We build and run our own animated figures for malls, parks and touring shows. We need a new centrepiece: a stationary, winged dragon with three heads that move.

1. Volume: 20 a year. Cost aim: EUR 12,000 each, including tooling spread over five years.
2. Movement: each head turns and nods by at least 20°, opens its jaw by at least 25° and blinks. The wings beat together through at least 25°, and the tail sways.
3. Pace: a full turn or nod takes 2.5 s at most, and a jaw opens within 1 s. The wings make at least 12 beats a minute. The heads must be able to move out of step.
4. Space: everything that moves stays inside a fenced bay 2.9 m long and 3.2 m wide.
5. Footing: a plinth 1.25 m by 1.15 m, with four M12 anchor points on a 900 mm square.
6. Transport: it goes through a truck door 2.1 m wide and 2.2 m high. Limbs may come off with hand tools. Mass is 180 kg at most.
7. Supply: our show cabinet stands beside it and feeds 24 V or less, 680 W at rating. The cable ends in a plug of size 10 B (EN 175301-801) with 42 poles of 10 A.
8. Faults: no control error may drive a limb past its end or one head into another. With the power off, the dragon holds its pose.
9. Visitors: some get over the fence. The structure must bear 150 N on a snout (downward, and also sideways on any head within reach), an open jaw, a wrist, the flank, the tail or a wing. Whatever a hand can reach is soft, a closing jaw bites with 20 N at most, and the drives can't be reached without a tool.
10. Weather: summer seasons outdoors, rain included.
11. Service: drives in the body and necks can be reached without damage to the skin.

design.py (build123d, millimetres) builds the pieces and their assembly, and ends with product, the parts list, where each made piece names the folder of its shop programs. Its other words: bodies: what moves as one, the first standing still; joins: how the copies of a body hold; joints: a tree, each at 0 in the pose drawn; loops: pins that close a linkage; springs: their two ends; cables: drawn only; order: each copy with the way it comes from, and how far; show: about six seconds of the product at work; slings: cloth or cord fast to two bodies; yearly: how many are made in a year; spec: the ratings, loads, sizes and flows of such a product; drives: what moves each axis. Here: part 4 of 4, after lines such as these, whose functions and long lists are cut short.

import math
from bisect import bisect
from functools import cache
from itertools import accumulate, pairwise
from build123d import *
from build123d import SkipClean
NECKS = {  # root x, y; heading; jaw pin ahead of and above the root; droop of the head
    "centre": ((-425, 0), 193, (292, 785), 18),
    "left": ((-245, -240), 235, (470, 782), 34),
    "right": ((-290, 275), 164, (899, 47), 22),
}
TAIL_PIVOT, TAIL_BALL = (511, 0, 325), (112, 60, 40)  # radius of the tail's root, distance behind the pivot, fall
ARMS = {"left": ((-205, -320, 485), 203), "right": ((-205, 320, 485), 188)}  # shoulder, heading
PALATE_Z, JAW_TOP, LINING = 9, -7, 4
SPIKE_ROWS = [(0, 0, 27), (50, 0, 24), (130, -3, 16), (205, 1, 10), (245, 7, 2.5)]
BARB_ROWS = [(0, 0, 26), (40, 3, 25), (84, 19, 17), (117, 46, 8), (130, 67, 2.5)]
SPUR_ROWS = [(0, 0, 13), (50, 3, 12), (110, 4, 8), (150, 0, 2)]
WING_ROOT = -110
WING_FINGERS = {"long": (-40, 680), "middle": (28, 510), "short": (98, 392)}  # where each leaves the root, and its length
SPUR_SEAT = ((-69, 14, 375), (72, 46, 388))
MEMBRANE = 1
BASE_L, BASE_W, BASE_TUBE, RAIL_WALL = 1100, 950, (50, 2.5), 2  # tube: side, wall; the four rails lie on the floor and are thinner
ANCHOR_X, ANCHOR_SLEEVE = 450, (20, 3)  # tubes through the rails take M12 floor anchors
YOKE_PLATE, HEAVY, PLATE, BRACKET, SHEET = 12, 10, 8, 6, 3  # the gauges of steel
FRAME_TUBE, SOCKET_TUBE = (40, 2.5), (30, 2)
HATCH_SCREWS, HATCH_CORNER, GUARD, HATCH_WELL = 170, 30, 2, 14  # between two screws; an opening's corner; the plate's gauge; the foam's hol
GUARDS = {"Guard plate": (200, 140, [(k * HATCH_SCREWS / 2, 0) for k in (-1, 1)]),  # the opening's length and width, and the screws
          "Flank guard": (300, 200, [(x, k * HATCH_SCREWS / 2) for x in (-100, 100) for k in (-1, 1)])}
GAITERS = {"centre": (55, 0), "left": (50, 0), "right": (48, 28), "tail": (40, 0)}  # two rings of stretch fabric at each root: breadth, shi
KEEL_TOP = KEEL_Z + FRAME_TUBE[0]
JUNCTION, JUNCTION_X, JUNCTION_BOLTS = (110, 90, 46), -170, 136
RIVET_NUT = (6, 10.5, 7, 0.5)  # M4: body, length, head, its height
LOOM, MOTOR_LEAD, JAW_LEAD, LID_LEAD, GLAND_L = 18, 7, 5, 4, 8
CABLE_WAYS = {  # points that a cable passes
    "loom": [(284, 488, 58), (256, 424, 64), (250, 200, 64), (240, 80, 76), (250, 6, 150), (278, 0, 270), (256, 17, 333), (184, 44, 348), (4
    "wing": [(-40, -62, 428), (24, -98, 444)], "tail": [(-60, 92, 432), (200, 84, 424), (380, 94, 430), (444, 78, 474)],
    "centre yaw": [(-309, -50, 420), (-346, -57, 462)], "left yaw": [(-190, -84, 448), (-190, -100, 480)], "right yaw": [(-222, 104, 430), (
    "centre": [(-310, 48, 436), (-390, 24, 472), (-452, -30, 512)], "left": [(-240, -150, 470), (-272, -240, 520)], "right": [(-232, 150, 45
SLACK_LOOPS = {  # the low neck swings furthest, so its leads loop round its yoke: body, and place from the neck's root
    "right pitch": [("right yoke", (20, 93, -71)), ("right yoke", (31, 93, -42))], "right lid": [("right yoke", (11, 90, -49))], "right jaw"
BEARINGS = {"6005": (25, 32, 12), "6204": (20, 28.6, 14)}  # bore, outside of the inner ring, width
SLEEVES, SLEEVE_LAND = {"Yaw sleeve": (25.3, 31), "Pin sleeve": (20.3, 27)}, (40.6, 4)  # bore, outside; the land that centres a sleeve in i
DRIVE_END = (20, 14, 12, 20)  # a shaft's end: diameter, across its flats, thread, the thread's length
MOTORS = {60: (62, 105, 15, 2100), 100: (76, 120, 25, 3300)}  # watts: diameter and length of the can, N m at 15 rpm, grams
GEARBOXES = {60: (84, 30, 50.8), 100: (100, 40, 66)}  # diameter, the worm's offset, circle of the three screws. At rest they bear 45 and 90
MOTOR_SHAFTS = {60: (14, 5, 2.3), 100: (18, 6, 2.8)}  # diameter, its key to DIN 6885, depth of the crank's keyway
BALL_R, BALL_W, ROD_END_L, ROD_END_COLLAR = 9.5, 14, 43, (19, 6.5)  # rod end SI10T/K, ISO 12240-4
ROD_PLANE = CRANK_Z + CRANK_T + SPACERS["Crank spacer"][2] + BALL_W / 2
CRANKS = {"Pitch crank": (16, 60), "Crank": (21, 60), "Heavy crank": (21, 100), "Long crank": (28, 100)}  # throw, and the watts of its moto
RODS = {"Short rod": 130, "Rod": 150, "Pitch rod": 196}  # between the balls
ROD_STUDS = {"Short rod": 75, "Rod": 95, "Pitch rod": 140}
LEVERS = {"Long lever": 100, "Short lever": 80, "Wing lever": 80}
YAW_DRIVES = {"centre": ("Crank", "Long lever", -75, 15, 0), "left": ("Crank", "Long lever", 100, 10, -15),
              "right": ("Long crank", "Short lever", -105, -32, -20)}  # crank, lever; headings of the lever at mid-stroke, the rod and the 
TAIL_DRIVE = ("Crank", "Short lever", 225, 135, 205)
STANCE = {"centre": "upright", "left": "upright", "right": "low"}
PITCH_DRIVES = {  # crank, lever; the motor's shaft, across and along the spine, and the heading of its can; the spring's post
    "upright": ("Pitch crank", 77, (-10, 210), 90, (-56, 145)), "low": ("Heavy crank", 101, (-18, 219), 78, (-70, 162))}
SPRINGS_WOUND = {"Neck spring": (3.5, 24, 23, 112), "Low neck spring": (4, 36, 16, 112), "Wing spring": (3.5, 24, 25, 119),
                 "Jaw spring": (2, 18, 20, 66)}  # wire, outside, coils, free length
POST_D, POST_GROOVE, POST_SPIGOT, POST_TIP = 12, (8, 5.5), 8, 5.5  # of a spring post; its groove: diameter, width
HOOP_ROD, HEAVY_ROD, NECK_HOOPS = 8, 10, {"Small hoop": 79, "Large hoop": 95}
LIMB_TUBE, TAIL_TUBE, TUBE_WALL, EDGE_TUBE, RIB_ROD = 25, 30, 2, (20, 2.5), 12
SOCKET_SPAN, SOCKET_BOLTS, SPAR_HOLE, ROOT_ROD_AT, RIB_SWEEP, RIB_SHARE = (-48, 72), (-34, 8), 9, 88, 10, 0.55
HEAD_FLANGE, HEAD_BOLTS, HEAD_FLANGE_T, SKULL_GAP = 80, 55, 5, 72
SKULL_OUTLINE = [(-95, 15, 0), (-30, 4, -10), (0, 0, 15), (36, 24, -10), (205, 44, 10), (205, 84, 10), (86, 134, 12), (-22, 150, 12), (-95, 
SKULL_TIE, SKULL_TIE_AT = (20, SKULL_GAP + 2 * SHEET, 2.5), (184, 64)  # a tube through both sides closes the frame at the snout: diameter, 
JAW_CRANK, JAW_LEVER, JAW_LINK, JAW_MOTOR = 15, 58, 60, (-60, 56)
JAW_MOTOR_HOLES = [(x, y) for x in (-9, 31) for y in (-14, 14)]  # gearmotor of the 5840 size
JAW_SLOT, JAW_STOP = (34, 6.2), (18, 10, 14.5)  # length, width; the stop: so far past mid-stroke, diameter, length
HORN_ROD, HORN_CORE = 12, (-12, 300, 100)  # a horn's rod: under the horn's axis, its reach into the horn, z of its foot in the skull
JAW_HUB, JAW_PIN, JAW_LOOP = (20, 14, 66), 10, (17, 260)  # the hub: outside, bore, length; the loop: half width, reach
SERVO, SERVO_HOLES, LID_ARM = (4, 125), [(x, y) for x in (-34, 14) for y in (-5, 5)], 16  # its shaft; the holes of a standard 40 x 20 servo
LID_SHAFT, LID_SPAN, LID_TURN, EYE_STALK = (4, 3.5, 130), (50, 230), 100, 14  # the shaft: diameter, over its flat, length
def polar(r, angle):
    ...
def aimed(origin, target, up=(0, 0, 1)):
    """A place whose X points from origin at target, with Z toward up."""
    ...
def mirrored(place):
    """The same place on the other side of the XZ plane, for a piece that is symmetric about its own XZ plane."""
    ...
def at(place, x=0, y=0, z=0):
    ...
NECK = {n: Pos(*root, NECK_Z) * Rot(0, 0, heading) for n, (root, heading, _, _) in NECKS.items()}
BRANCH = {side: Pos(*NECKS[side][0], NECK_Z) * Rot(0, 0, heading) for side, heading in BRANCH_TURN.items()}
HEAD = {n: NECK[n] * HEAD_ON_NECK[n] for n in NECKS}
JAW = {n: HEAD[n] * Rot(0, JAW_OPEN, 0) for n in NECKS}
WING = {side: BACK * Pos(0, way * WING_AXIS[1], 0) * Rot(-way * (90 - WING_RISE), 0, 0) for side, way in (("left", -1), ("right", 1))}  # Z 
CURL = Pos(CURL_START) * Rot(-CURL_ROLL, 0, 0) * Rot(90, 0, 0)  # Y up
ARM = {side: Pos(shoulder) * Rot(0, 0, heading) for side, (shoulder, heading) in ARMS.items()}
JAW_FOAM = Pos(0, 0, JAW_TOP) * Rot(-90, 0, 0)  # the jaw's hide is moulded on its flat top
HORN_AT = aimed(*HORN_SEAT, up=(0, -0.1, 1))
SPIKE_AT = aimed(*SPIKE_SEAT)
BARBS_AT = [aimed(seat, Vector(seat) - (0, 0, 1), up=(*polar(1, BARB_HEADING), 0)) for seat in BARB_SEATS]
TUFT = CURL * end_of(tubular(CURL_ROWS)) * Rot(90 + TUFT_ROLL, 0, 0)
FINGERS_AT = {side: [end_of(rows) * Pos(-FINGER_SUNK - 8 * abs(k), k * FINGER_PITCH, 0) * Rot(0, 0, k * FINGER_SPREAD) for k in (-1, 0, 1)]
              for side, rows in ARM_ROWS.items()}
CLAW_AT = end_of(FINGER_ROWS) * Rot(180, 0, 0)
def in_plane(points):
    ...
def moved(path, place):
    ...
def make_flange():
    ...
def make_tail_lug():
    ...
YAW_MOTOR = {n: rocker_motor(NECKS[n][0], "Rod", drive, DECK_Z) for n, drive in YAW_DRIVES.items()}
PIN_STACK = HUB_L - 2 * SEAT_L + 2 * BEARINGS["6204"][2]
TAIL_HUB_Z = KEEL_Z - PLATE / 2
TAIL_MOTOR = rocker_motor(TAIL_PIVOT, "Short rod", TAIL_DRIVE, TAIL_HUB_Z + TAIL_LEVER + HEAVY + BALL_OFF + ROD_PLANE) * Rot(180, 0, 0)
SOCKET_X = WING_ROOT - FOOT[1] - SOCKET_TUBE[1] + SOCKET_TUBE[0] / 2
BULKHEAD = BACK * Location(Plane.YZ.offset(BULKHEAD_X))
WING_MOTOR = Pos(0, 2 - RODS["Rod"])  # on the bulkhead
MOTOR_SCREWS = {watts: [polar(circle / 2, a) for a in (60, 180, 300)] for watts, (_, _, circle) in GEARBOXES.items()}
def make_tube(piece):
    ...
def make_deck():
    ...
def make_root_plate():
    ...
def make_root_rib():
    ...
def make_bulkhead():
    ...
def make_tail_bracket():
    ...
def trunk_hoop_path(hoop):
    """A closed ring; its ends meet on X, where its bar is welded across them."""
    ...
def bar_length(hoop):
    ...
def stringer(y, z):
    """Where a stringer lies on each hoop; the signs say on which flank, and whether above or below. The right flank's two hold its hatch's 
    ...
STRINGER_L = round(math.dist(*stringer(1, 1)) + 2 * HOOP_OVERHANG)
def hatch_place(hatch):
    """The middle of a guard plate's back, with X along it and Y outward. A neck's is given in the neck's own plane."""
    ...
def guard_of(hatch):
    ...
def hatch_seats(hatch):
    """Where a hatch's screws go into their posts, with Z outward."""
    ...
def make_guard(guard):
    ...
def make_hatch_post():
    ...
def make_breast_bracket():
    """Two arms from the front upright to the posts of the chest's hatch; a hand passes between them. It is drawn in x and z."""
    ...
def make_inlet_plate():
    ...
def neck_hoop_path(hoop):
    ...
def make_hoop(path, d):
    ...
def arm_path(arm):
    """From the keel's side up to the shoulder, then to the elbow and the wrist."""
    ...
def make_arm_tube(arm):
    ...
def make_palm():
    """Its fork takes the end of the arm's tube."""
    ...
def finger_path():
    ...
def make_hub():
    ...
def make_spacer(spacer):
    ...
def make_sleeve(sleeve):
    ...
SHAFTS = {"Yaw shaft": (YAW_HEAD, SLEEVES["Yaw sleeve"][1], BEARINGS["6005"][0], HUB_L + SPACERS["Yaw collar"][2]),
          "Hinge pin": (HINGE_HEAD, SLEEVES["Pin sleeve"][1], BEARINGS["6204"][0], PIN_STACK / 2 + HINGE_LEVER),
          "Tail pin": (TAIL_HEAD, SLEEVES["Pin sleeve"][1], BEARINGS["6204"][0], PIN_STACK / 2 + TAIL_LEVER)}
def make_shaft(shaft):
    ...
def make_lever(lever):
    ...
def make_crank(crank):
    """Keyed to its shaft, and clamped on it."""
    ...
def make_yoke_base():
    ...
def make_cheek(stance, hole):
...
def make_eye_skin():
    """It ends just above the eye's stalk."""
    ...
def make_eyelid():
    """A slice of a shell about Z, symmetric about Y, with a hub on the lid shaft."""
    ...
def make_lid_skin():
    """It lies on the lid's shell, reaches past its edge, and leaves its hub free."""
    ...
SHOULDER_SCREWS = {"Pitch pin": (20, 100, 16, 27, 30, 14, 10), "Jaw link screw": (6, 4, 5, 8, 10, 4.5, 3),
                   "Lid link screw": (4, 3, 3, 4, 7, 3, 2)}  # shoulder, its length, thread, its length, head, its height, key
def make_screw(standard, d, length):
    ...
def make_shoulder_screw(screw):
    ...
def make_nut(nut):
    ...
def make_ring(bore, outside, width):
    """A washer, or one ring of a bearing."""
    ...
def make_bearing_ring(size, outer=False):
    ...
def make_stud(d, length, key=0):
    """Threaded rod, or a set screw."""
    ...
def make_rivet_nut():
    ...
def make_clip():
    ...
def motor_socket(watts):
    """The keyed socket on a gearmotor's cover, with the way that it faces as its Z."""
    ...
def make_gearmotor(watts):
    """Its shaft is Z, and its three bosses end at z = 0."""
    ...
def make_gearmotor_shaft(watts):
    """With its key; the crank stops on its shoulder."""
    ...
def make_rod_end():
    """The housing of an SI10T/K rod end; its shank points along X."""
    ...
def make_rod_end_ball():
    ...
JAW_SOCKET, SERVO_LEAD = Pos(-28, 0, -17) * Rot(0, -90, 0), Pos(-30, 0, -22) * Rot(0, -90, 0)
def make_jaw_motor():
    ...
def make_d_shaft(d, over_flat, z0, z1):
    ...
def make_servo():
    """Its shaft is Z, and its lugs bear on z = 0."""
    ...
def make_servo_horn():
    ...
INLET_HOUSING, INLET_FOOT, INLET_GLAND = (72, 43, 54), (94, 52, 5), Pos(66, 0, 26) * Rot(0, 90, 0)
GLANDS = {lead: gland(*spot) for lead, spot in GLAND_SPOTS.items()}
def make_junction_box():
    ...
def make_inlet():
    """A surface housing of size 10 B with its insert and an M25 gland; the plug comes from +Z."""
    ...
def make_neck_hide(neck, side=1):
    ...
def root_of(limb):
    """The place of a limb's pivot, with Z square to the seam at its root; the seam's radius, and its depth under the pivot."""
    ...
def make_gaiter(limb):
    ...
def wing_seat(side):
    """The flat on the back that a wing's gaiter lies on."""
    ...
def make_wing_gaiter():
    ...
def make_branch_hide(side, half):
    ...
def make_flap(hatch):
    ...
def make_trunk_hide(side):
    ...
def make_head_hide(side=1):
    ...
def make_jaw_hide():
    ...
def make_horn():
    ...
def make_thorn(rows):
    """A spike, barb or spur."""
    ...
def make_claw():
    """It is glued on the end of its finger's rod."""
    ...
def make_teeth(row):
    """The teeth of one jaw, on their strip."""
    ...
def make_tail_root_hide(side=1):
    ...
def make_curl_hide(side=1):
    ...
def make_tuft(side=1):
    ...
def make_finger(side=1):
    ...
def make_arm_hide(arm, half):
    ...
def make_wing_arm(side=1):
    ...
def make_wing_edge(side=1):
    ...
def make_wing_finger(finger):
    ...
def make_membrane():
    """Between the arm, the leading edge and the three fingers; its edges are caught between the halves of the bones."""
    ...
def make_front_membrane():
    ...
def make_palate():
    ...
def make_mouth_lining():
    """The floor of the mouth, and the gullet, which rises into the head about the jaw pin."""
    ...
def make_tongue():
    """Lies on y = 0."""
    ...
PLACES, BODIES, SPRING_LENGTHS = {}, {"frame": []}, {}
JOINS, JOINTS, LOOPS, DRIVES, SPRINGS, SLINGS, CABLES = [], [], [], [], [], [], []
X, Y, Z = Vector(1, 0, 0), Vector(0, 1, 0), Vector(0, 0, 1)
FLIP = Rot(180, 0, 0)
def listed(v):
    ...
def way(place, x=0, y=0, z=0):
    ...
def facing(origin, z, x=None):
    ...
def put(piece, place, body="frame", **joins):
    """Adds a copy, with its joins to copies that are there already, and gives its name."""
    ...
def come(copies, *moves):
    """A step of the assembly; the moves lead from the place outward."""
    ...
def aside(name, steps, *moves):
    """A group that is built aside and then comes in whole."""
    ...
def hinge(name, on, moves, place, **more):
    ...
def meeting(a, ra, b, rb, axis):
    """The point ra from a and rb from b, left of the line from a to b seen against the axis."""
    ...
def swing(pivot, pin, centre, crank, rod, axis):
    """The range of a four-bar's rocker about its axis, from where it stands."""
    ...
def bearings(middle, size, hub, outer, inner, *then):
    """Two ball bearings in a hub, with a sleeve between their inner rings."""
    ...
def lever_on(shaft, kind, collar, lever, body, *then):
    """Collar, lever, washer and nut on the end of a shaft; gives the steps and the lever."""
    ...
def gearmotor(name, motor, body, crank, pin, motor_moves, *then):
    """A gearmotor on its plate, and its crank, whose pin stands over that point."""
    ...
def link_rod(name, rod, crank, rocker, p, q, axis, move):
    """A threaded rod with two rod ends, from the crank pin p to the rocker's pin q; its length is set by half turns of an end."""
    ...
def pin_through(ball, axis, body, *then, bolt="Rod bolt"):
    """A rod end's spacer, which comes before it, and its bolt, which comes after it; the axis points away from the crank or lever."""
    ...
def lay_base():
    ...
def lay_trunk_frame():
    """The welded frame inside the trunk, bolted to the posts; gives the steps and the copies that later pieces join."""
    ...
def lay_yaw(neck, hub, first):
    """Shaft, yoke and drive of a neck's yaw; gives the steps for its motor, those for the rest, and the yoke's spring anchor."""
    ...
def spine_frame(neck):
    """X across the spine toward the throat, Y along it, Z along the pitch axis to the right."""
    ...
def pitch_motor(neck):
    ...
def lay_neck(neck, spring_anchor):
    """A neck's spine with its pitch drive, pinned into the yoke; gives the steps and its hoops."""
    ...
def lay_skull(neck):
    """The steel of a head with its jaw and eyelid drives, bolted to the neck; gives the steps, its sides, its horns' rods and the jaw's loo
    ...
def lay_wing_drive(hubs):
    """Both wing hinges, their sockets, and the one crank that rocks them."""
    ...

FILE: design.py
def lay_wing(side, trunk):
    """A wing is built and covered aside, and plugs into its socket. It comes off for transport: its two screws are reached through the flank's hatch."""
    body, place = f"{side} wing", WING[side]
    top = 1 if side == "left" else -1
    along, up, out = way(place, 1), way(place, y=top), way(place, z=1)
    spar = put("Wing spar", place, body)
    foot = put("Spar foot", place * Pos(WING_ROOT, 0, 0), body, weld=spar)
    edge = put("Leading edge tube", place, body, weld=spar)
    under = -top * (RIB_ROD + MEMBRANE) / 2
    root = put("Wing root rod", place * facing((WING_ROOT + LIMB_TUBE / 2, under, ROOT_ROD_AT), X), body, weld=spar)
    lines = {finger: place * Pos(x, 0, ROOT_ROD_AT) * Rot(0, RIB_SWEEP, 0) for finger, (x, _) in WING_FINGERS.items()}
    ribs = {finger: put(f"{finger.title()} rib", line * Pos(0, under, RIB_START), body, weld=root) for finger, line in lines.items()}
    a, b = in_plane(SPAR[-2:])
    frame = [come(spar), come(foot, out * -50), come(edge, way(place, *((b - a).normalized() * 80))), come(root, along * 50), come(ribs.values(), out * 50)]
    sheet = place * Pos(0, MEMBRANE / 2, 0) * Rot(90, 0, 0)
    main = put("Wing membrane", sheet, body, glue=list(ribs.values()))
    front = put("Front membrane", sheet, body)
    cover, arms = [come([main, front], up * 100)], []
    for k, hand in ((1, "A"), (-1, "B")):
        bones = [put(f"Wing arm {hand}", place, body, glue=[spar, main, front])]
        bones.append(put(f"Leading edge {hand}", place, body, glue=[edge, main, bones[0]]))
        fingers = [put(f"{finger.title()} wing finger", line * Rot(0, 0, 90 - 90 * k) * Pos(0, MEMBRANE / 2, 0), body, glue=main) for finger, line in lines.items()]
        arms.append(bones[0])
        cover += [come(copies, way(place, y=100 * k)) for copies in (*bones, fingers)]
        if k != top:
            spur = put("Wing spur", place * aimed((SPUR_SEAT[0][0], k * SPUR_SEAT[0][1], SPUR_SEAT[0][2]), (SPUR_SEAT[1][0], k * SPUR_SEAT[1][1], SPUR_SEAT[1][2])),
                       body, glue=bones[0])
    ring = put("Wing gaiter", wing_seat(side), glue=[trunk, *arms])  # its hem is glued to the wing's arm on site
    SLINGS.append([ring, "frame", body])
    steps = [come(ring, out * 100), *aside(body, [*frame, *cover, come(spur, up * -100)], out * 200)]
    for z in SOCKET_BOLTS:
        seat = place * facing((SOCKET_X - SOCKET_TUBE[0] / 2, 0, z), X * -1)
        to_hatch = [at(hatch_place("flank"), -132, -70, 62) - at(seat, z=26)] * (side == "right")
        steps.append(come(put("Spar bolt", seat, body), along * -26, *to_hatch, Y * 500))
    return steps


def lay_tail(hub):
    """The tail's hinge and drive; gives the steps and the tail's tube."""
    crank, lever, lever_heading, rod_heading, _ = TAIL_DRIVE
    middle, centre = Pos(*TAIL_PIVOT[:2], TAIL_HUB_Z), at(TAIL_MOTOR, z=ROD_PLANE)
    pivot = Vector(*TAIL_PIVOT[:2], centre.Z)
    q = pivot + Vector(polar(LEVERS[lever], lever_heading))
    p = meeting(centre, CRANKS[crank][0], q, RODS["Short rod"], Z)
    shaft_at = middle * Pos(0, 0, -PIN_STACK / 2) * Rot(0, 0, lever_heading)
    steps = [*gearmotor("tail", TAIL_MOTOR, "frame", crank, p, [Z * 26, X * 80, Z * 200], Y * 300), *bearings(middle, "6204", hub, "frame", "tail")]
    shaft = put("Tail pin", shaft_at, "tail")
    tube = put("Tail tube", Location(), "tail", weld=shaft)
    steps += [*aside("tail", [come(tube), come(shaft, X * -60)], Z * -130, X * 300), *lever_on(shaft_at, "Tail pin", "Tail collar", lever, "tail", Z * 100)[0]]
    (a, b), (c, d) = pin_through(p, Z * -1, "tail crank", Y * 300), pin_through(q, Z, "tail", Z * 100)
    hinge("tail", "frame", "tail", middle, range=swing(pivot, q, centre, CRANKS[crank][0], RODS["Short rod"], Z))
    return [*steps, a, c, *link_rod("tail", "Short rod", "tail crank", "tail", p, q, Z, [Vector(polar(40, rod_heading + 90)), Y * -300]), b, d], tube


def halves(piece, place, body, glue, hands=("left", "right")):
    """Two halves of a hide, which close from both sides; gives the steps and the copies."""
    first = put(f"{piece} {hands[0]}", place, body, glue=glue)
    second = put(f"{piece} {hands[1]}", place, body, glue=[first, *glue])
    return [come(first, way(place, y=300)), come(second, way(place, y=-300))], [first, second]


def gaiter(limb, body, root, other_body, socket):
    """Two rings of stretch fabric that close a root's seam as it gapes; what rain they pass leaves by the belly's drain.
    They are sewn together round the hole; at mid-stroke, the rim of one is glued to the root, and that of the other to the socket."""
    (turn, _, depth), piece = root_of(limb), f"{limb.title()} gaiter"
    near = put(piece, turn * Pos(0, 0, -depth - MEMBRANE), body, glue=root)
    far = put(piece, turn * Pos(0, 0, -depth - 2 * MEMBRANE), body, glue=socket, sew=near)
    SLINGS.append([far, body, other_body])
    return [{"put": [ring], "in_place": "threaded"} for ring in (near, far)]  # they are stretched over the bare steel


def cover_head(neck, sides, cores, loop):
    """Foam, horns, spikes and teeth of a head; gives the steps and the two halves."""
    body, jaw, head = f"{neck} neck", f"{neck} jaw", HEAD[neck]
    hides = [put("Head hide left", head, body, glue=sides[0])]
    hides.append(put("Head hide right", head, body, glue=[sides[1], hides[0]]))
    chin = put("Jaw hide", JAW[neck] * JAW_FOAM, jaw, glue=loop)
    lining = put("Mouth lining", JAW[neck] * Pos(0, 0, JAW_TOP), jaw, glue=chin)
    palate = put("Palate", head * Pos(0, 0, PALATE_Z - LINING), body, glue=hides)
    fore = way(head, 400)
    steps = [come(chin, way(JAW[neck], z=-150)), come(lining, way(JAW[neck], 400)), come(hides[0], way(head, y=200)), come(hides[1], way(head, y=-200)),
             come(palate, fore),
             come(put("Tongue", JAW[neck] * Pos(0, 0, JAW_TOP + LINING) * Rot(90, 0, 0), jaw, glue=lining), way(JAW[neck], 400))]
    for hand, hide, core in zip((lambda place: place, mirrored), hides, cores):
        steps += [come(put("Horn", head * hand(HORN_AT), body, glue=[hide, core]), way(head * hand(HORN_AT), HORN_CORE[1] + 20)),
                  come(put("Cheek spike", head * hand(SPIKE_AT), body, glue=hide), way(head * hand(SPIKE_AT), 20), way(head, 250))]
        steps += [come(put("Chin barb", JAW[neck] * hand(barb), jaw, glue=chin), way(JAW[neck] * hand(barb), 40)) for barb in BARBS_AT]
    steps += [come(put("Upper teeth", head * Pos(0, 0, PALATE_Z - LINING) * FLIP, body, glue=palate), fore),
              come(put("Lower teeth", JAW[neck] * Pos(0, 0, JAW_TOP + LINING), jaw, glue=lining), way(JAW[neck], z=20), way(JAW[neck], 400))]
    return steps, hides


def cover_arm(arm, tube, rods, branch):
    place, inner = ARM[arm], -1 if arm == "left" else 1
    first = put(f"{arm.title()} arm inner", place, glue=[tube, branch])
    second = put(f"{arm.title()} arm outer", place, glue=[tube, first])
    steps = [come(first, Z * -30, way(place, 300)), come(second, way(place, y=-200 * inner))]
    for seat, rod in zip(FINGERS_AT[arm], rods):
        root, finger = place * seat, []
        for hand, k in (("A", 1), ("B", -1)):
            finger.append(put(f"Finger {hand}", root, glue=[rod, *finger, first if at(seat, y=k).Y * inner > 0 else second]))
            steps.append(come(finger[-1], way(root, y=5 * k), way(root, 80, 0, 80)))
        steps.append(come(put("Claw", root * CLAW_AT, glue=[rod, *finger]), way(root * CLAW_AT, 40)))
    return steps


def close_hatch(hatch, home, body):
    """A flap on its guard plate, and the screws without which it doesn't come off."""
    place = home * hatch_place(hatch)
    guard, out = put(guard_of(hatch), place * Rot(-90, 0, 0), body), way(place, y=100)
    flap = put(f"{hatch.title()} flap", place * Pos(0, GUARD, 0), body, glue=guard)
    screws = [put("Hatch screw", home * seat * Pos(0, 0, GUARD), body) for seat in hatch_seats(hatch)]
    return [*aside(f"{hatch} hatch", [come(guard), come(flap, out)], out), come(screws, out)]


def lay_out():
    """The whole dragon, in the order in which it is built: steel and drives, then the hides."""
    order = lay_base()
    steps, hubs, arms, cage, keel = lay_trunk_frame()
    ways_in = {"centre": [Z * -41, Y * -90, X * -400], "left": [Z * -54, X * -500], "right": [Z * -35, X * -500]}
    yaws = {neck: lay_yaw(neck, hubs[neck], ways_in[neck]) for neck in NECKS}
    order += steps + lay_wing_drive(hubs) + [step for part in (0, 1) for yaw in yaws.values() for step in yaw[part]]
    steps, tail_tube = lay_tail(hubs["tail"])
    order += steps
    spots, head, beside = [Pos(JUNCTION_X + k * JUNCTION_BOLTS / 2, 0, KEEL_TOP) for k in (-1, 1)], RIVET_NUT[3], [Y * -78, X * -400]
    order += [come([put("Rivet nut", spot, crimp=keel) for spot in spots], Z * 53, *beside), come(put("Junction box", Pos(JUNCTION_X, 0, KEEL_TOP + head)), Z * 2, *beside),
              come([put("Lug screw", spot * Pos(0, 0, head + 3)) for spot in spots], Z * 53, *beside)]
    hides, sleeves = [], {}
    for neck in NECKS:
        steps, hoops = lay_neck(neck, yaws[neck][2])
        skull, *steel = lay_skull(neck)
        order += steps + skull
        steps, head = cover_head(neck, *steel)
        more, sleeve = halves(f"{neck.title()} neck hide", NECK[neck], f"{neck} neck", hoops)
        JOINS.extend([a, b, "glue"] for a, b in zip(head, sleeve))
        hides += more + steps
        sleeves[neck] = sleeve
    trunk = {}
    for side, k in (("left", -1), ("right", 1)):  # a half is opened at its slits, and wrapped round the arm's tube and the neck's root
        trunk[side] = put(f"Trunk hide {side}", Location(), glue=[*trunk.values(), *cage])
        order += [come(trunk[side], Y * 500 * k), *lay_wing(side, trunk[side])]
    branches, sockets = {}, {"centre": list(trunk.values())}
    for side, k in (("left", 1), ("right", -1)):
        front = put(f"{side.title()} branch front", BRANCH[side], glue=trunk[side])
        branches[side] = put(f"{side.title()} branch rear", BRANCH[side], glue=[trunk[side], front])
        sockets[side] = [front, branches[side]]
        order += [come(front, way(BRANCH[side], 300, -100 * k)), come(branches[side], way(BRANCH[side], y=300 * k))]
    sockets["right"] += [trunk["right"], put("Right branch back", BRANCH["right"], glue=branches["right"])]
    order.append(come(sockets["right"][-1], Z * 200))
    order += [step for neck in NECKS for step in gaiter(neck, f"{neck} neck", sleeves[neck], "frame", sockets[neck])] + hides
    root_steps, root = halves("Tail root", Location(), "tail", [tail_tube], ("right", "left"))
    curl_steps, curl = halves("Tail curl", CURL, "tail", [tail_tube, *root], ("upper", "lower"))
    order += gaiter("tail", "frame", list(trunk.values()), "tail", root) + root_steps + curl_steps + halves("Tail blade", TUFT, "tail", [tail_tube], ("A", "B"))[0]
    JOINS.extend([f"Tail blade {hand}-1", curl[0], "glue"] for hand in "AB")
    order += [step for arm in ARMS for step in cover_arm(arm, *arms[arm][1:], branches[arm])]
    order += close_hatch("chest", Location(), "frame") + close_hatch("flank", Location(), "frame")
    return order + [step for neck in NECKS for step in close_hatch(neck, NECK[neck], f"{neck} neck")]


# ======== Cables
# The control box is a cabinet of its own and is left out. It holds the 230 V inlet with a 30 mA residual-current device, the sequencer, the sound player with its
# loudspeaker and motion sensor, one fused driver a motor, and the latching stop button, whose contactor cuts both rails. Its lead plugs into the inlet on the base.
# Only 24 V and 6 V, both isolated from the mains, reach the dragon, so its frame needs no earth.
#   24 V 42 A rail (1000 W supply), 28 A at rating: five 60 W gearmotors, three of 100 W and three jaw motors of 20 W. Their drivers limit them to 5, 8.5 and 2 A,
#   which is their peak torque, and the sequencer staggers their starts.
#   6 V 5 A rail (converter on the 24 V rail): three eyelid servos, each on a pulse output of the sequencer.
#   Blue loom, inlet to junction box: 16 x 1.5 mm2 for the gearmotors, 8 x 0.75 for the jaws and the 6 V rail, 14 x 0.25 for park switches and pulses; 38 of the inlet's 42 poles.
#   From the junction box, each gearmotor has a lead of 2 x 1.5 + 1 x 0.25 mm2, and each jaw motor one of 2 x 0.75 + 1 x 0.25; the thin core takes its park switch to an
#   input of the sequencer. Each servo has 3 x 0.25. The worms lock themselves, so no brake needs an output; there are no encoders.
# The junction box has no terminals: loom and leads are crimped together in it and potted, by the harness's maker. Each lead plugs in at its motor.
# Ties hold the leads to keel, post and spines; ties and plugs aren't drawn
def cable(d, start, points, end, finish="black rubber"):
    """A cable from one outlet to another, each (body, place that faces along Z), through (body, point)."""
    spots = [start[1].position, *(Vector(p) for _, p in points), end[1].position]
    ways = [((b - a).normalized() + (c - b).normalized()).normalized() for a, b, c in zip(spots, spots[1:], spots[2:])]
    bodies = [start[0], *(body for body, _ in points), end[0]]
    CABLES.append({"d": d, "finish": finish, "through": [[body, listed(p), listed(v)]
                                                         for body, p, v in zip(bodies, spots, [way(start[1], z=1), *ways, way(end[1], z=-1)])]})

def lay_cables():
    box = {lead: ("frame", PLACES["Junction box"][0] * place) for lead, place in GLANDS.items()}
    fixed = lambda lead: [("frame", p) for p in CABLE_WAYS[lead]]
    cable(LOOM, ("frame", PLACES["Inlet"][0] * INLET_GLAND), fixed("loom"), box["loom"], "#2a5fc0 plastic")
    for lead, motor, crank in (*((f"{neck} yaw", YAW_MOTOR[neck], YAW_DRIVES[neck][0]) for neck in NECKS), ("wing", BULKHEAD * WING_MOTOR, "Heavy crank"),
                               ("tail", TAIL_MOTOR, TAIL_DRIVE[0])):
        cable(MOTOR_LEAD, box[lead], fixed(lead), ("frame", motor * motor_socket(CRANKS[crank][1])))
    for neck in NECKS:
        body, frame, head, spine = f"{neck} neck", spine_frame(neck), HEAD[neck], Wire(moved(spine_path(neck), NECK[neck]))
        for lead, d, beside, shift, last, socket in (
                ("pitch", MOTOR_LEAD, 36, -9, [], pitch_motor(neck) * motor_socket(CRANKS[PITCH_DRIVES[STANCE[neck]][0]][1])),
                ("lid", LID_LEAD, 29, 9, [(-112, 52, 90), (-70, 55, 111)], head * facing((SERVO[0], SKULL_GAP / 2 + SHEET, SERVO[1]), Y * -1, X) * SERVO_LEAD),
                ("jaw", JAW_LEAD, -22, 0, [], head * facing((JAW_MOTOR[0], -SKULL_GAP / 2 - SHEET, JAW_MOTOR[1]), Y, X) * JAW_SOCKET)):
            trunk = [("frame", Vector(p) + Z * shift) for p in CABLE_WAYS[neck]] + [("frame", at(NECK[neck], 52, beside, -134))]
            loop = [(carrier, at(NECK[neck], *p)) for carrier, p in SLACK_LOOPS.get(f"{neck} {lead}", [])]
            up_spine = [spine @ t + way(head, y=beside) for t in (0.17, 0.3, 0.55, 0.72, 0.86)]
            points = [at(frame, 44 + shift, 84, -beside), *up_spine * (lead != "pitch"), *(at(head, *p) for p in last)]
            cable(d, box[f"{neck} {lead}"], trunk + loop + [(body, p) for p in points], (body, socket))


ORDER = lay_out()
lay_cables()

if __name__ == "__main__":
    def copies(piece, shape):
        return [place * shape for place in PLACES[piece]]

    assembly = Compound(children=[
        *copies("Side rail", make_tube("Side rail")),  # Side rail
        *copies("End rail", make_tube("End rail")),  # End rail
        *copies("Cross member", make_tube("Cross member")),  # Cross member
        *copies("Front post", make_tube("Front post")),  # Front post
        *copies("Rear post", make_tube("Rear post")),  # Rear post
        *copies("Anchor sleeve", make_rod(ANCHOR_SLEEVE[0], BASE_TUBE[0], ANCHOR_SLEEVE[1])),  # Anchor sleeve
        *copies("Flange", make_flange()),  # Flange
        *copies("Inlet plate", make_inlet_plate()),  # Inlet plate
        *copies("Keel", make_tube("Keel")),  # Keel
        *copies("Upright", make_tube("Upright")),  # Upright
        *copies("Tail post", make_tube("Tail post")),  # Tail post
        *copies("Back rail", make_tube("Back rail")),  # Back rail
        *copies("Motor deck", make_deck()),  # Motor deck
        *copies("Neck root plate", make_root_plate()),  # Neck root plate
        *copies("Root rib", make_root_rib()),  # Root rib
        *copies("Wing bulkhead", make_bulkhead()),  # Wing bulkhead
        *copies("Tail motor bracket", make_tail_bracket()),  # Tail motor bracket
        *copies("Tail lug", make_tail_lug()),  # Tail lug
        *copies("Chest hoop", make_hoop(trunk_hoop_path("chest"), HEAVY_ROD)),  # Chest hoop
        *copies("Belly hoop", make_hoop(trunk_hoop_path("belly"), HEAVY_ROD)),  # Belly hoop
        *copies("Chest bar", make_rod(HEAVY_ROD, bar_length("chest"))),  # Chest bar
        *copies("Belly bar", make_rod(HEAVY_ROD, bar_length("belly"))),  # Belly bar
        *copies("Stringer", make_rod(HOOP_ROD, STRINGER_L)),  # Stringer
        *copies("Breast bracket", make_breast_bracket()),  # Breast bracket
        *copies("Hatch post", make_hatch_post()),  # Hatch post
        *copies("Guard plate", make_guard("Guard plate")),  # Guard plate
        *copies("Flank guard", make_guard("Flank guard")),  # Flank guard
        *copies("Left arm tube", make_arm_tube("left")),  # Left arm tube
        *copies("Right arm tube", make_arm_tube("right")),  # Right arm tube
        *copies("Palm", make_palm()),  # Palm
        *copies("Finger rod", make_hoop(finger_path(), HOOP_ROD)),  # Finger rod
        *copies("Hub", make_hub()),  # Hub
        *copies("Spring post", make_spring_post("Spring post")),  # Spring post
        *copies("Long spring post", make_spring_post("Long spring post")),  # Long spring post
        *copies("Yaw shaft", make_shaft("Yaw shaft")),  # Yaw shaft
        *copies("Hinge pin", make_shaft("Hinge pin")),  # Hinge pin
        *copies("Tail pin", make_shaft("Tail pin")),  # Tail pin
        *copies("Yoke base", make_yoke_base()),  # Yoke base
        *copies("Rod cheek", make_cheek("upright", 10)),  # Rod cheek
        *copies("Low rod cheek", make_cheek("low", 10)),  # Low rod cheek
        *copies("Spring cheek", make_cheek("upright", POST_SPIGOT + 0.2)),  # Spring cheek
        *copies("Low spring cheek", make_cheek("low", POST_SPIGOT + 0.2)),  # Low spring cheek
        *copies("Neck plate", make_neck_plate("upright")),  # Neck plate
        *copies("Low neck plate", make_neck_plate("low")),  # Low neck plate
        *copies("Neck gusset", make_neck_gusset()),  # Neck gusset
        *copies("Centre spine", make_spine("centre")),  # Centre spine
        *copies("Left spine", make_spine("left")),  # Left spine
        *copies("Right spine", make_spine("right")),  # Right spine
        *copies("Small hoop", make_hoop(neck_hoop_path("Small hoop"), HOOP_ROD)),  # Small hoop
        *copies("Large hoop", make_hoop(neck_hoop_path("Large hoop"), HOOP_ROD)),  # Large hoop
        *copies("Neck flange", make_neck_flange()),  # Neck flange
        *copies("Skull back", make_skull_back()),  # Skull back
        *copies("Left skull side", make_skull_side("left")),  # Left skull side
        *copies("Right skull side", make_skull_side("right")),  # Right skull side
        *copies("Skull tie", make_rod(*SKULL_TIE)),  # Skull tie
        *copies("Horn rod", make_horn_rod()),  # Horn rod
        *copies("Jaw stop", make_rod(*JAW_STOP[1:])),  # Jaw stop
        *copies("Jaw hub", make_jaw_hub()),  # Jaw hub
        *copies("Jaw lever", make_jaw_lever()),  # Jaw lever
        *copies("Jaw loop", make_hoop(jaw_loop_path(), HEAVY_ROD)),  # Jaw loop
        *copies("Wing socket", make_tube("Wing socket")),  # Wing socket
        *copies("Wing spar", make_spar()),  # Wing spar
        *copies("Spar foot", make_spar_foot()),  # Spar foot
        *copies("Leading edge tube", make_edge_tube()),  # Leading edge tube
        *copies("Wing root rod", make_rod(RIB_ROD, ROOT_ROD_L)),  # Wing root rod
        *copies("Long rib", make_rod(RIB_ROD, rib_length("long"))),  # Long rib
        *copies("Middle rib", make_rod(RIB_ROD, rib_length("middle"))),  # Middle rib
        *copies("Short rib", make_rod(RIB_ROD, rib_length("short"))),  # Short rib
        *copies("Tail tube", make_tail_tube()),  # Tail tube
        *copies("Wing lever", make_lever("Wing lever")),  # Wing lever
        *copies("Yaw sleeve", make_sleeve("Yaw sleeve")),  # Yaw sleeve
        *copies("Yaw collar", make_spacer("Yaw collar")),  # Yaw collar
        *copies("Pin sleeve", make_sleeve("Pin sleeve")),  # Pin sleeve
        *copies("Pitch collar", make_spacer("Pitch collar")),  # Pitch collar
        *copies("Hinge collar", make_spacer("Hinge collar")),  # Hinge collar
        *copies("Tail collar", make_spacer("Tail collar")),  # Tail collar
        *copies("Long lever", make_lever("Long lever")),  # Long lever
        *copies("Short lever", make_lever("Short lever")),  # Short lever
        *copies("Pitch crank", make_crank("Pitch crank")),  # Pitch crank
        *copies("Crank", make_crank("Crank")),  # Crank
        *copies("Heavy crank", make_crank("Heavy crank")),  # Heavy crank
        *copies("Long crank", make_crank("Long crank")),  # Long crank
        *copies("Jaw crank", make_jaw_crank()),  # Jaw crank
        *copies("Jaw pin", make_jaw_pin()),  # Jaw pin
        *copies("Lid lever", make_lid_lever()),  # Lid lever
        *copies("Crank spacer", make_spacer("Crank spacer")),  # Crank spacer
        *copies("Rod spacer", make_spacer("Rod spacer")),  # Rod spacer
        *copies("Long rod spacer", make_spacer("Long rod spacer")),  # Long rod spacer
        *copies("Jaw bush", make_bush("Jaw bush")),  # Jaw bush
        *copies("Lid bush", make_bush("Lid bush")),  # Lid bush
        *copies("Jaw link", make_jaw_link()),  # Jaw link
        *copies("Lid link", make_lid_link()),  # Lid link
        *copies("Eye", make_eye()),  # Eye
        *copies("Eyelid", make_eyelid()),  # Eyelid
        *copies("Eye skin", make_eye_skin()),  # Eye skin
        *copies("Lid skin", make_lid_skin()),  # Lid skin
        *copies("Neck spring", make_spring("Neck spring")),  # Neck spring
        *copies("Low neck spring", make_spring("Low neck spring")),  # Low neck spring
        *copies("Wing spring", make_spring("Wing spring")),  # Wing spring
        *copies("Jaw spring", make_spring("Jaw spring")),  # Jaw spring
        *copies("Gearmotor 60 W", make_gearmotor(60)),  # Gearmotor 60 W
        *copies("Gearmotor 60 W shaft", make_gearmotor_shaft(60)),  # Gearmotor 60 W shaft
        *copies("Gearmotor 100 W", make_gearmotor(100)),  # Gearmotor 100 W
        *copies("Gearmotor 100 W shaft", make_gearmotor_shaft(100)),  # Gearmotor 100 W shaft
        *copies("Jaw motor", make_jaw_motor()),  # Jaw motor
        *copies("Jaw motor shaft", make_d_shaft(8, 7, -19, 15)),  # Jaw motor shaft
        *copies("Lid servo", make_servo()),  # Lid servo
        *copies("Lid servo horn", make_servo_horn()),  # Lid servo horn
        *copies("Lid shaft", make_d_shaft(*LID_SHAFT[:2], -LID_SHAFT[2] / 2, LID_SHAFT[2] / 2)),  # Lid shaft
        *copies("Bearing 6005 outer ring", make_bearing_ring("6005", outer=True)),  # Bearing 6005 outer ring
        *copies("Bearing 6005 inner ring", make_bearing_ring("6005")),  # Bearing 6005 inner ring
        *copies("Bearing 6204 outer ring", make_bearing_ring("6204", outer=True)),  # Bearing 6204 outer ring
        *copies("Bearing 6204 inner ring", make_bearing_ring("6204")),  # Bearing 6204 inner ring
        *copies("Rod end", make_rod_end()),  # Rod end
        *copies("Rod end ball", make_rod_end_ball()),  # Rod end ball
        *copies("Short rod", make_stud(10, ROD_STUDS["Short rod"])),  # Short rod
        *copies("Rod", make_stud(10, ROD_STUDS["Rod"])),  # Rod
        *copies("Pitch rod", make_stud(10, ROD_STUDS["Pitch rod"])),  # Pitch rod
        *copies("Rod nut", make_nut("ISO4035 M10")),  # Rod nut
        *copies("Rod bolt", make_screw("ISO4017", 10, 30)),  # Rod bolt
        *copies("Long rod bolt", make_screw("ISO4017", 10, 50)),  # Long rod bolt
        *copies("Flange bolt", make_screw("ISO4017", 12, 35)),  # Flange bolt
        *copies("Motor screw", make_screw("ISO7380", 6, 16)),  # Motor screw
        *copies("Pinch screw", make_screw("ISO4762", 6, 30)),  # Pinch screw
        *copies("Hatch screw", make_screw("ISO7380", 6, 12)),  # Hatch screw
        *copies("Inlet screw", make_screw("ISO4762", 5, 10)),  # Inlet screw
        *copies("Jaw motor screw", make_screw("ISO7380", 4, 10)),  # Jaw motor screw
        *copies("Cheek bolt", make_screw("ISO4017", 10, 35)),  # Cheek bolt
        *copies("Lug screw", make_screw("ISO4017", 4, 12)),  # Lug screw
        *copies("Rivet nut", make_rivet_nut()),  # Rivet nut
        *copies("Head screw", make_screw("ISO4762", 8, 16)),  # Head screw
        *copies("Spar bolt", make_screw("ISO4017", 8, 20)),  # Spar bolt
        *copies("Servo screw", make_screw("ISO4762", 3, 6)),  # Servo screw
        *copies("Set screw", make_stud(4, 6, key=2)),  # Set screw
        *copies("Pitch pin", make_shoulder_screw("Pitch pin")),  # Pitch pin
        *copies("Jaw link screw", make_shoulder_screw("Jaw link screw")),  # Jaw link screw
        *copies("Lid link screw", make_shoulder_screw("Lid link screw")),  # Lid link screw
        *copies("Lock nut M12", make_nut("ISO7040 M12")),  # Lock nut M12
        *copies("Lock nut M16", make_nut("ISO7040 M16")),  # Lock nut M16
        *copies("Washer M8", make_ring(8.4, 16, 1.6)),  # Washer M8
        *copies("Washer M12", make_ring(13, 24, 2.5)),  # Washer M12
        *copies("Jaw pin clip", make_clip()),  # Jaw pin clip
        *copies("Junction box", make_junction_box()),  # Junction box
        *copies("Inlet", make_inlet()),  # Inlet
        *copies("Trunk hide left", make_trunk_hide("left")),  # Trunk hide left
        *copies("Trunk hide right", make_trunk_hide("right")),  # Trunk hide right
        *copies("Flank flap", make_flap("flank")),  # Flank flap
        *copies("Chest flap", make_flap("chest")),  # Chest flap
        *copies("Centre flap", make_flap("centre")),  # Centre flap
        *copies("Left flap", make_flap("left")),  # Left flap
        *copies("Right flap", make_flap("right")),  # Right flap
        *copies("Left branch front", make_branch_hide("left", "front")),  # Left branch front
        *copies("Left branch rear", make_branch_hide("left", "rear")),  # Left branch rear
        *copies("Right branch front", make_branch_hide("right", "front")),  # Right branch front
        *copies("Right branch rear", make_branch_hide("right", "rear")),  # Right branch rear
        *copies("Right branch back", make_branch_hide("right", "back")),  # Right branch back
        *copies("Centre neck hide left", make_neck_hide("centre")),  # Centre neck hide left
        *copies("Centre neck hide right", make_neck_hide("centre", -1)),  # Centre neck hide right
        *copies("Left neck hide left", make_neck_hide("left")),  # Left neck hide left
        *copies("Left neck hide right", make_neck_hide("left", -1)),  # Left neck hide right
        *copies("Right neck hide left", make_neck_hide("right")),  # Right neck hide left
        *copies("Right neck hide right", make_neck_hide("right", -1)),  # Right neck hide right
        *copies("Head hide left", make_head_hide()),  # Head hide left
        *copies("Head hide right", make_head_hide(-1)),  # Head hide right
        *copies("Jaw hide", make_jaw_hide()),  # Jaw hide
        *copies("Left arm inner", make_arm_hide("left", "inner")),  # Left arm inner
        *copies("Left arm outer", make_arm_hide("left", "outer")),  # Left arm outer
        *copies("Right arm inner", make_arm_hide("right", "inner")),  # Right arm inner
        *copies("Right arm outer", make_arm_hide("right", "outer")),  # Right arm outer
        *copies("Finger A", make_finger()),  # Finger A
        *copies("Finger B", make_finger(-1)),  # Finger B
        *copies("Tail root right", make_tail_root_hide()),  # Tail root right
        *copies("Tail root left", make_tail_root_hide(-1)),  # Tail root left
        *copies("Tail curl upper", make_curl_hide()),  # Tail curl upper
        *copies("Tail curl lower", make_curl_hide(-1)),  # Tail curl lower
        *copies("Tail blade A", make_tuft()),  # Tail blade A
        *copies("Tail blade B", make_tuft(-1)),  # Tail blade B
        *copies("Wing arm A", make_wing_arm()),  # Wing arm A
        *copies("Wing arm B", make_wing_arm(-1)),  # Wing arm B
        *copies("Leading edge A", make_wing_edge()),  # Leading edge A
        *copies("Leading edge B", make_wing_edge(-1)),  # Leading edge B
        *copies("Long wing finger", make_wing_finger("long")),  # Long wing finger
        *copies("Middle wing finger", make_wing_finger("middle")),  # Middle wing finger
        *copies("Short wing finger", make_wing_finger("short")),  # Short wing finger
        *copies("Centre gaiter", make_gaiter("centre")),  # Centre gaiter
        *copies("Left gaiter", make_gaiter("left")),  # Left gaiter
        *copies("Right gaiter", make_gaiter("right")),  # Right gaiter
        *copies("Tail gaiter", make_gaiter("tail")),  # Tail gaiter
        *copies("Wing gaiter", make_wing_gaiter()),  # Wing gaiter
        *copies("Wing membrane", make_membrane()),  # Wing membrane
        *copies("Front membrane", make_front_membrane()),  # Front membrane
        *copies("Palate", make_palate()),  # Palate
        *copies("Mouth lining", make_mouth_lining()),  # Mouth lining
        *copies("Tongue", make_tongue()),  # Tongue
        *copies("Horn", make_horn()),  # Horn
        *copies("Cheek spike", make_thorn(SPIKE_ROWS)),  # Cheek spike
        *copies("Chin barb", make_thorn(BARB_ROWS)),  # Chin barb
        *copies("Claw", make_claw()),  # Claw
        *copies("Wing spur", make_thorn(SPUR_ROWS)),  # Wing spur
        *copies("Upper teeth", make_teeth("upper")),  # Upper teeth
        *copies("Lower teeth", make_teeth("lower")),  # Lower teeth
    ])


def made(material, finish, *names):
    return {name: {"folder": name.lower().replace(" ", "_"), "material": material, "finish": finish} for name in names}


def tapped(d, pitch, start, end, male=False):
    return {"male": male, "d": d, "pitch": pitch, "from": list(start), "to": list(end)}


GREEN, HORN_GREY, MOUTH_RED = "#5c7d49", "#8c8b92", "#a3302c"
PIECES = {
    **made("mild steel S235", "black paint",
           "Side rail", "End rail", "Cross member", "Front post", "Rear post", "Anchor sleeve", "Flange", "Inlet plate", "Keel", "Upright", "Tail post",
           "Back rail", "Motor deck", "Root rib", "Wing bulkhead", "Tail motor bracket", "Hatch post", "Hub", "Spring post", "Long spring post", "Pitch collar",
           "Neck gusset", "Neck flange", "Skull back", "Jaw hub", "Jaw lever", "Jaw stop", "Wing socket"),
    **made("structural steel S355", "black paint",
           "Neck root plate", "Tail lug", "Chest hoop", "Belly hoop", "Chest bar", "Belly bar", "Stringer", "Breast bracket", "Left arm tube", "Right arm tube", "Palm",
           "Finger rod", "Yaw shaft", "Hinge pin", "Tail pin", "Yoke base", "Rod cheek", "Spring cheek", "Neck plate", "Low rod cheek", "Low spring cheek",
           "Low neck plate", "Centre spine", "Left spine", "Right spine", "Small hoop", "Large hoop", "Left skull side", "Right skull side", "Skull tie", "Horn rod",
           "Jaw loop", "Wing lever", "Wing spar", "Spar foot", "Leading edge tube", "Wing root rod", "Long rib", "Middle rib", "Short rib", "Tail tube"),
    **made("mild steel S235", "zinc steel", *SLEEVES, "Yaw collar", "Hinge collar", "Tail collar", "Jaw crank", "Jaw pin", "Lid lever"),
    **made("structural steel S355", "zinc steel", "Long lever", "Short lever", *CRANKS),
    **made("steel C45", "zinc steel", "Crank spacer", "Rod spacer", "Long rod spacer"),
    **made("aluminium 5052-H32", "aluminium", *GUARDS),
    **made("phosphor bronze", "phosphor bronze", "Jaw bush", "Jaw link"),
    **made("acetal (POM)", "white plastic", "Lid bush", "Lid link"),
    **made("spring steel", "blackened steel", *SPRINGS_WOUND),
    **made("resin", "#e0b030 paint", "Eye"),
    **made("resin", f"{GREEN} paint", "Eyelid"),
    **made("foam", f"{GREEN} plastic",
           "Trunk hide left", "Trunk hide right", "Flank flap", "Chest flap", "Centre flap", "Left flap", "Right flap", "Left branch front", "Left branch rear",
           "Right branch front", "Right branch rear", "Right branch back", "Centre neck hide left", "Centre neck hide right", "Left neck hide left",
           "Left neck hide right", "Right neck hide left", "Right neck hide right", "Head hide left", "Head hide right", "Jaw hide", "Left arm inner", "Left arm outer",
           "Right arm inner", "Right arm outer", "Finger A", "Finger B", "Tail root right", "Tail root left", "Tail curl upper", "Tail curl lower", "Tail blade A",
           "Tail blade B", "Wing arm A", "Wing arm B", "Leading edge A", "Leading edge B", "Long wing finger", "Middle wing finger", "Short wing finger"),
    **made("fabric", "#cfcf8e paint", "Wing membrane", "Front membrane"),
    **made("fabric", f"{GREEN} paint", *(f"{limb.title()} gaiter" for limb in (*GAITERS, "wing"))),
    **made("foam", f"{MOUTH_RED} plastic", "Palate", "Mouth lining", "Tongue"),
    **made("foam", f"{HORN_GREY} plastic", "Horn", "Cheek spike", "Chin barb"),
    **made("rubber CR", f"{HORN_GREY} plastic", "Claw", "Wing spur"),
    **made("rubber CR", "#e0b030 plastic", "Eye skin"),
    **made("rubber CR", f"{GREEN} plastic", "Lid skin"),
    **made("rubber CR", "#efe3c2 plastic", "Upper teeth", "Lower teeth"),
    **{name: {"bought": bought} for name, bought in {
        "Rod nut": "ISO4035 M10", "Rod bolt": "ISO4017 M10x30", "Long rod bolt": "ISO4017 M10x50", "Flange bolt": "ISO4017 M12x35", "Motor screw": "ISO7380 M6x16",
        "Jaw motor screw": "ISO7380 M4x10", "Lug screw": "ISO4017 M4x12", "Head screw": "ISO4762 M8x16", "Spar bolt": "ISO4017 M8x20", "Servo screw": "ISO4762 M3x6",
        "Set screw": "ISO4026 M4x6", "Pinch screw": "ISO4762 M6x30", "Hatch screw": "ISO7380 M6x12", "Inlet screw": "ISO4762 M5x10",
        "Lock nut M12": "ISO7040 M12", "Lock nut M16": "ISO7040 M16",
        "Cheek bolt": "ISO4017 M10x35", "Washer M8": "ISO7089 M8", "Washer M12": "ISO7089 M12", "Jaw pin clip": "DIN6799 8",
        **{rod: f"ROD M10x{length}" for rod, length in ROD_STUDS.items()},
        **{f"Bearing {size} {ring} ring": f"BEARING {size}" for size in BEARINGS for ring in ("outer", "inner")}}.items()},
    **{name: {"bought": f"shoulder screw {shoulder} x {grip}, M{d}", "material": "steel", "finish": "blackened steel",
              "threads": [tapped(d, {16: 2, 5: 0.8, 3: 0.5}[d], (0, 0, -grip), (0, 0, -grip - run), True)]}
       for name, (shoulder, grip, d, run, *_) in SHOULDER_SCREWS.items()},
    "Rivet nut": {"bought": "rivet nut M4, small head", "material": "steel", "finish": "zinc steel",
                  "threads": [tapped(4, 0.7, (0, 0, RIVET_NUT[3]), (0, 0, RIVET_NUT[3] - RIVET_NUT[1]))]},
    "Lid shaft": {"bought": "D-shaft 4 x 130, stainless", "material": "stainless steel 304", "grams": 12},
    "Junction box": {"bought": "potted splice box IP67 of the cable harness, 38 cores, 10 A", "material": "PC", "finish": "grey plastic", "grams": 550},
    "Inlet": {"bought": "keyed multipole socket IP65, size 10 B, 42 poles, 10 A", "material": "aluminium", "finish": "grey paint", "grams": 380},
}
UNITS = [  # the fixed and the moving part of each bought unit: name, grams, threads
    *((f"DC motor with worm gear of size {GEARBOXES[watts][1]}, 24 V {watts} W, 200:1, 15 rpm, keyed shaft {MOTOR_SHAFTS[watts][0]}, IP65, with park switch",
       "dark grey paint", (f"Gearmotor {watts} W", grams - 120, [tapped(6, 1, (*spot, 0), (*spot, -14)) for spot in MOTOR_SCREWS[watts]]),
       (f"Gearmotor {watts} W shaft", 120, [])) for watts, (*_, grams) in MOTORS.items()),
    ("DC motor with worm gear, size 5840, 24 V 20 W, 35 rpm, sealed to IP65, with park switch", "zinc steel",
     ("Jaw motor", 365, [tapped(4, 0.7, (*spot, 0), (*spot, -10)) for spot in JAW_MOTOR_HOLES]), ("Jaw motor shaft", 13, [])),
    ("servo 6 V 5 W, standard size, sealed to IP65, with arm", "black plastic", ("Lid servo", 52, []),
     ("Lid servo horn", 5, [tapped(3, 0.5, (LID_ARM, 0, 11 + SHEET), (LID_ARM, 0, 11))])),
    ("rod end bearing SI10T/K, female M10", "zinc steel", ("Rod end", 55, [tapped(10, 1.5, (ROD_END_L, 0, 0), (ROD_END_L - 20, 0, 0))]), ("Rod end ball", 17, [])),
]
PIECES.update({name: {"bought": bought, "material": "steel", "finish": finish, "grams": grams, "threads": threads} for bought, finish, *parts in UNITS
               for name, grams, threads in parts})
for name, (*_, reach) in SHAFTS.items():
    PIECES[name]["threads"] = [tapped(DRIVE_END[2], 1.75, (0, 0, reach + HEAVY + 2.5), (0, 0, reach + HEAVY - 0.5 + DRIVE_END[3]), True)]

HAND = 150  # newtons: a visitor leans on the dragon, or pulls at what stands out; the load stands on the steel under the foam
SNOUTS = {f"Left skull side-{k}": HEAD[neck] * Pos(SKULL_OUTLINE[4][0], SKULL_GAP / 2, SKULL_OUTLINE[4][1]) for k, neck in enumerate(NECKS, 1)}
LOADS = [{"on": copy, "newtons": HAND, "way": listed(push), "at": listed(spot)} for copy, push, spot in (
    *((side, -Z, snout.position) for side, snout in SNOUTS.items()), ("Left skull side-3", way(NECK["right"], y=-1), SNOUTS["Left skull side-3"].position),
    ("Jaw loop-3", -Z, at(JAW["right"], JAW_LOOP[1], 0, -JAW_HUB[0] / 2)), *((f"{arm.title()} arm tube-1", -Z, arm_path(arm)[-1] @ 1) for arm in ARMS),
    ("Tail tube-1", -Z, tail_path()[-1] @ 1), ("Chest hoop-1", Y, stringer(-1, 1)[0]),
    *((f"Leading edge tube-{k}", -Z, (WING[side] * edge_path()[-1]) @ 1) for k, side in enumerate(WING, 1)))]


def turns(neck, jaw=0, pitch=0, yaw=0, lids=0):
    return {f"{neck} jaw crank": jaw, f"{neck} pitch crank": pitch, f"{neck} yaw crank": yaw, f"{neck} lid servo": lids}


product = {
    "name": "Animatronic three-headed dragon",
    "yearly": 20,
    "pieces": PIECES,
    "bodies": BODIES,
    # a head's hide is slit along its seam for service, and glued again
    "joins": JOINS,
    # A crank turns all round, so its limb can't overrun, and the heads clear each other at every phase of the cranks. Foam yields where a jaw meets its throat
    # and a neck its socket or its neighbour's root, and the low neck's gaiter folds over the root plate
    "joints": JOINTS,
    "loops": LOOPS,
    "drives": DRIVES,
    "springs": SPRINGS,
    "slings": SLINGS,  # a gaiter stretches as well as folds, and never stops its limb
    "cables": CABLES,
    "order": ORDER,
    "show": [
        {"move": {**turns("left", 270, 100, 50), **turns("centre", 90, 30, 20, LID_TURN), **turns("right", 0, 90, -80), "wing crank": 120, "tail crank": 90},
         "seconds": 1.5},
        {"move": {**turns("left", 450, 170, 100, LID_TURN), **turns("centre", 360, 110, 80), **turns("right", 270, 180, -130), "wing crank": 240, "tail crank": 180},
         "seconds": 1.5},
        {"move": {**turns("left", 720, 220, 140), **turns("centre", 540, 200, 170), **turns("right", 450, 270, -200, LID_TURN), "wing crank": 360, "tail crank": 270},
         "seconds": 1.5},
        {"move": {**turns("left", 720, 254, 170), **turns("centre", 720, 254, 170), **turns("right", 720, 360, -330), "wing crank": 480, "tail crank": 360},
         "seconds": 1.5},
    ],
    "spec": {"grams": 161000, "volts": 24, "watts": 680, "loads": LOADS},
}
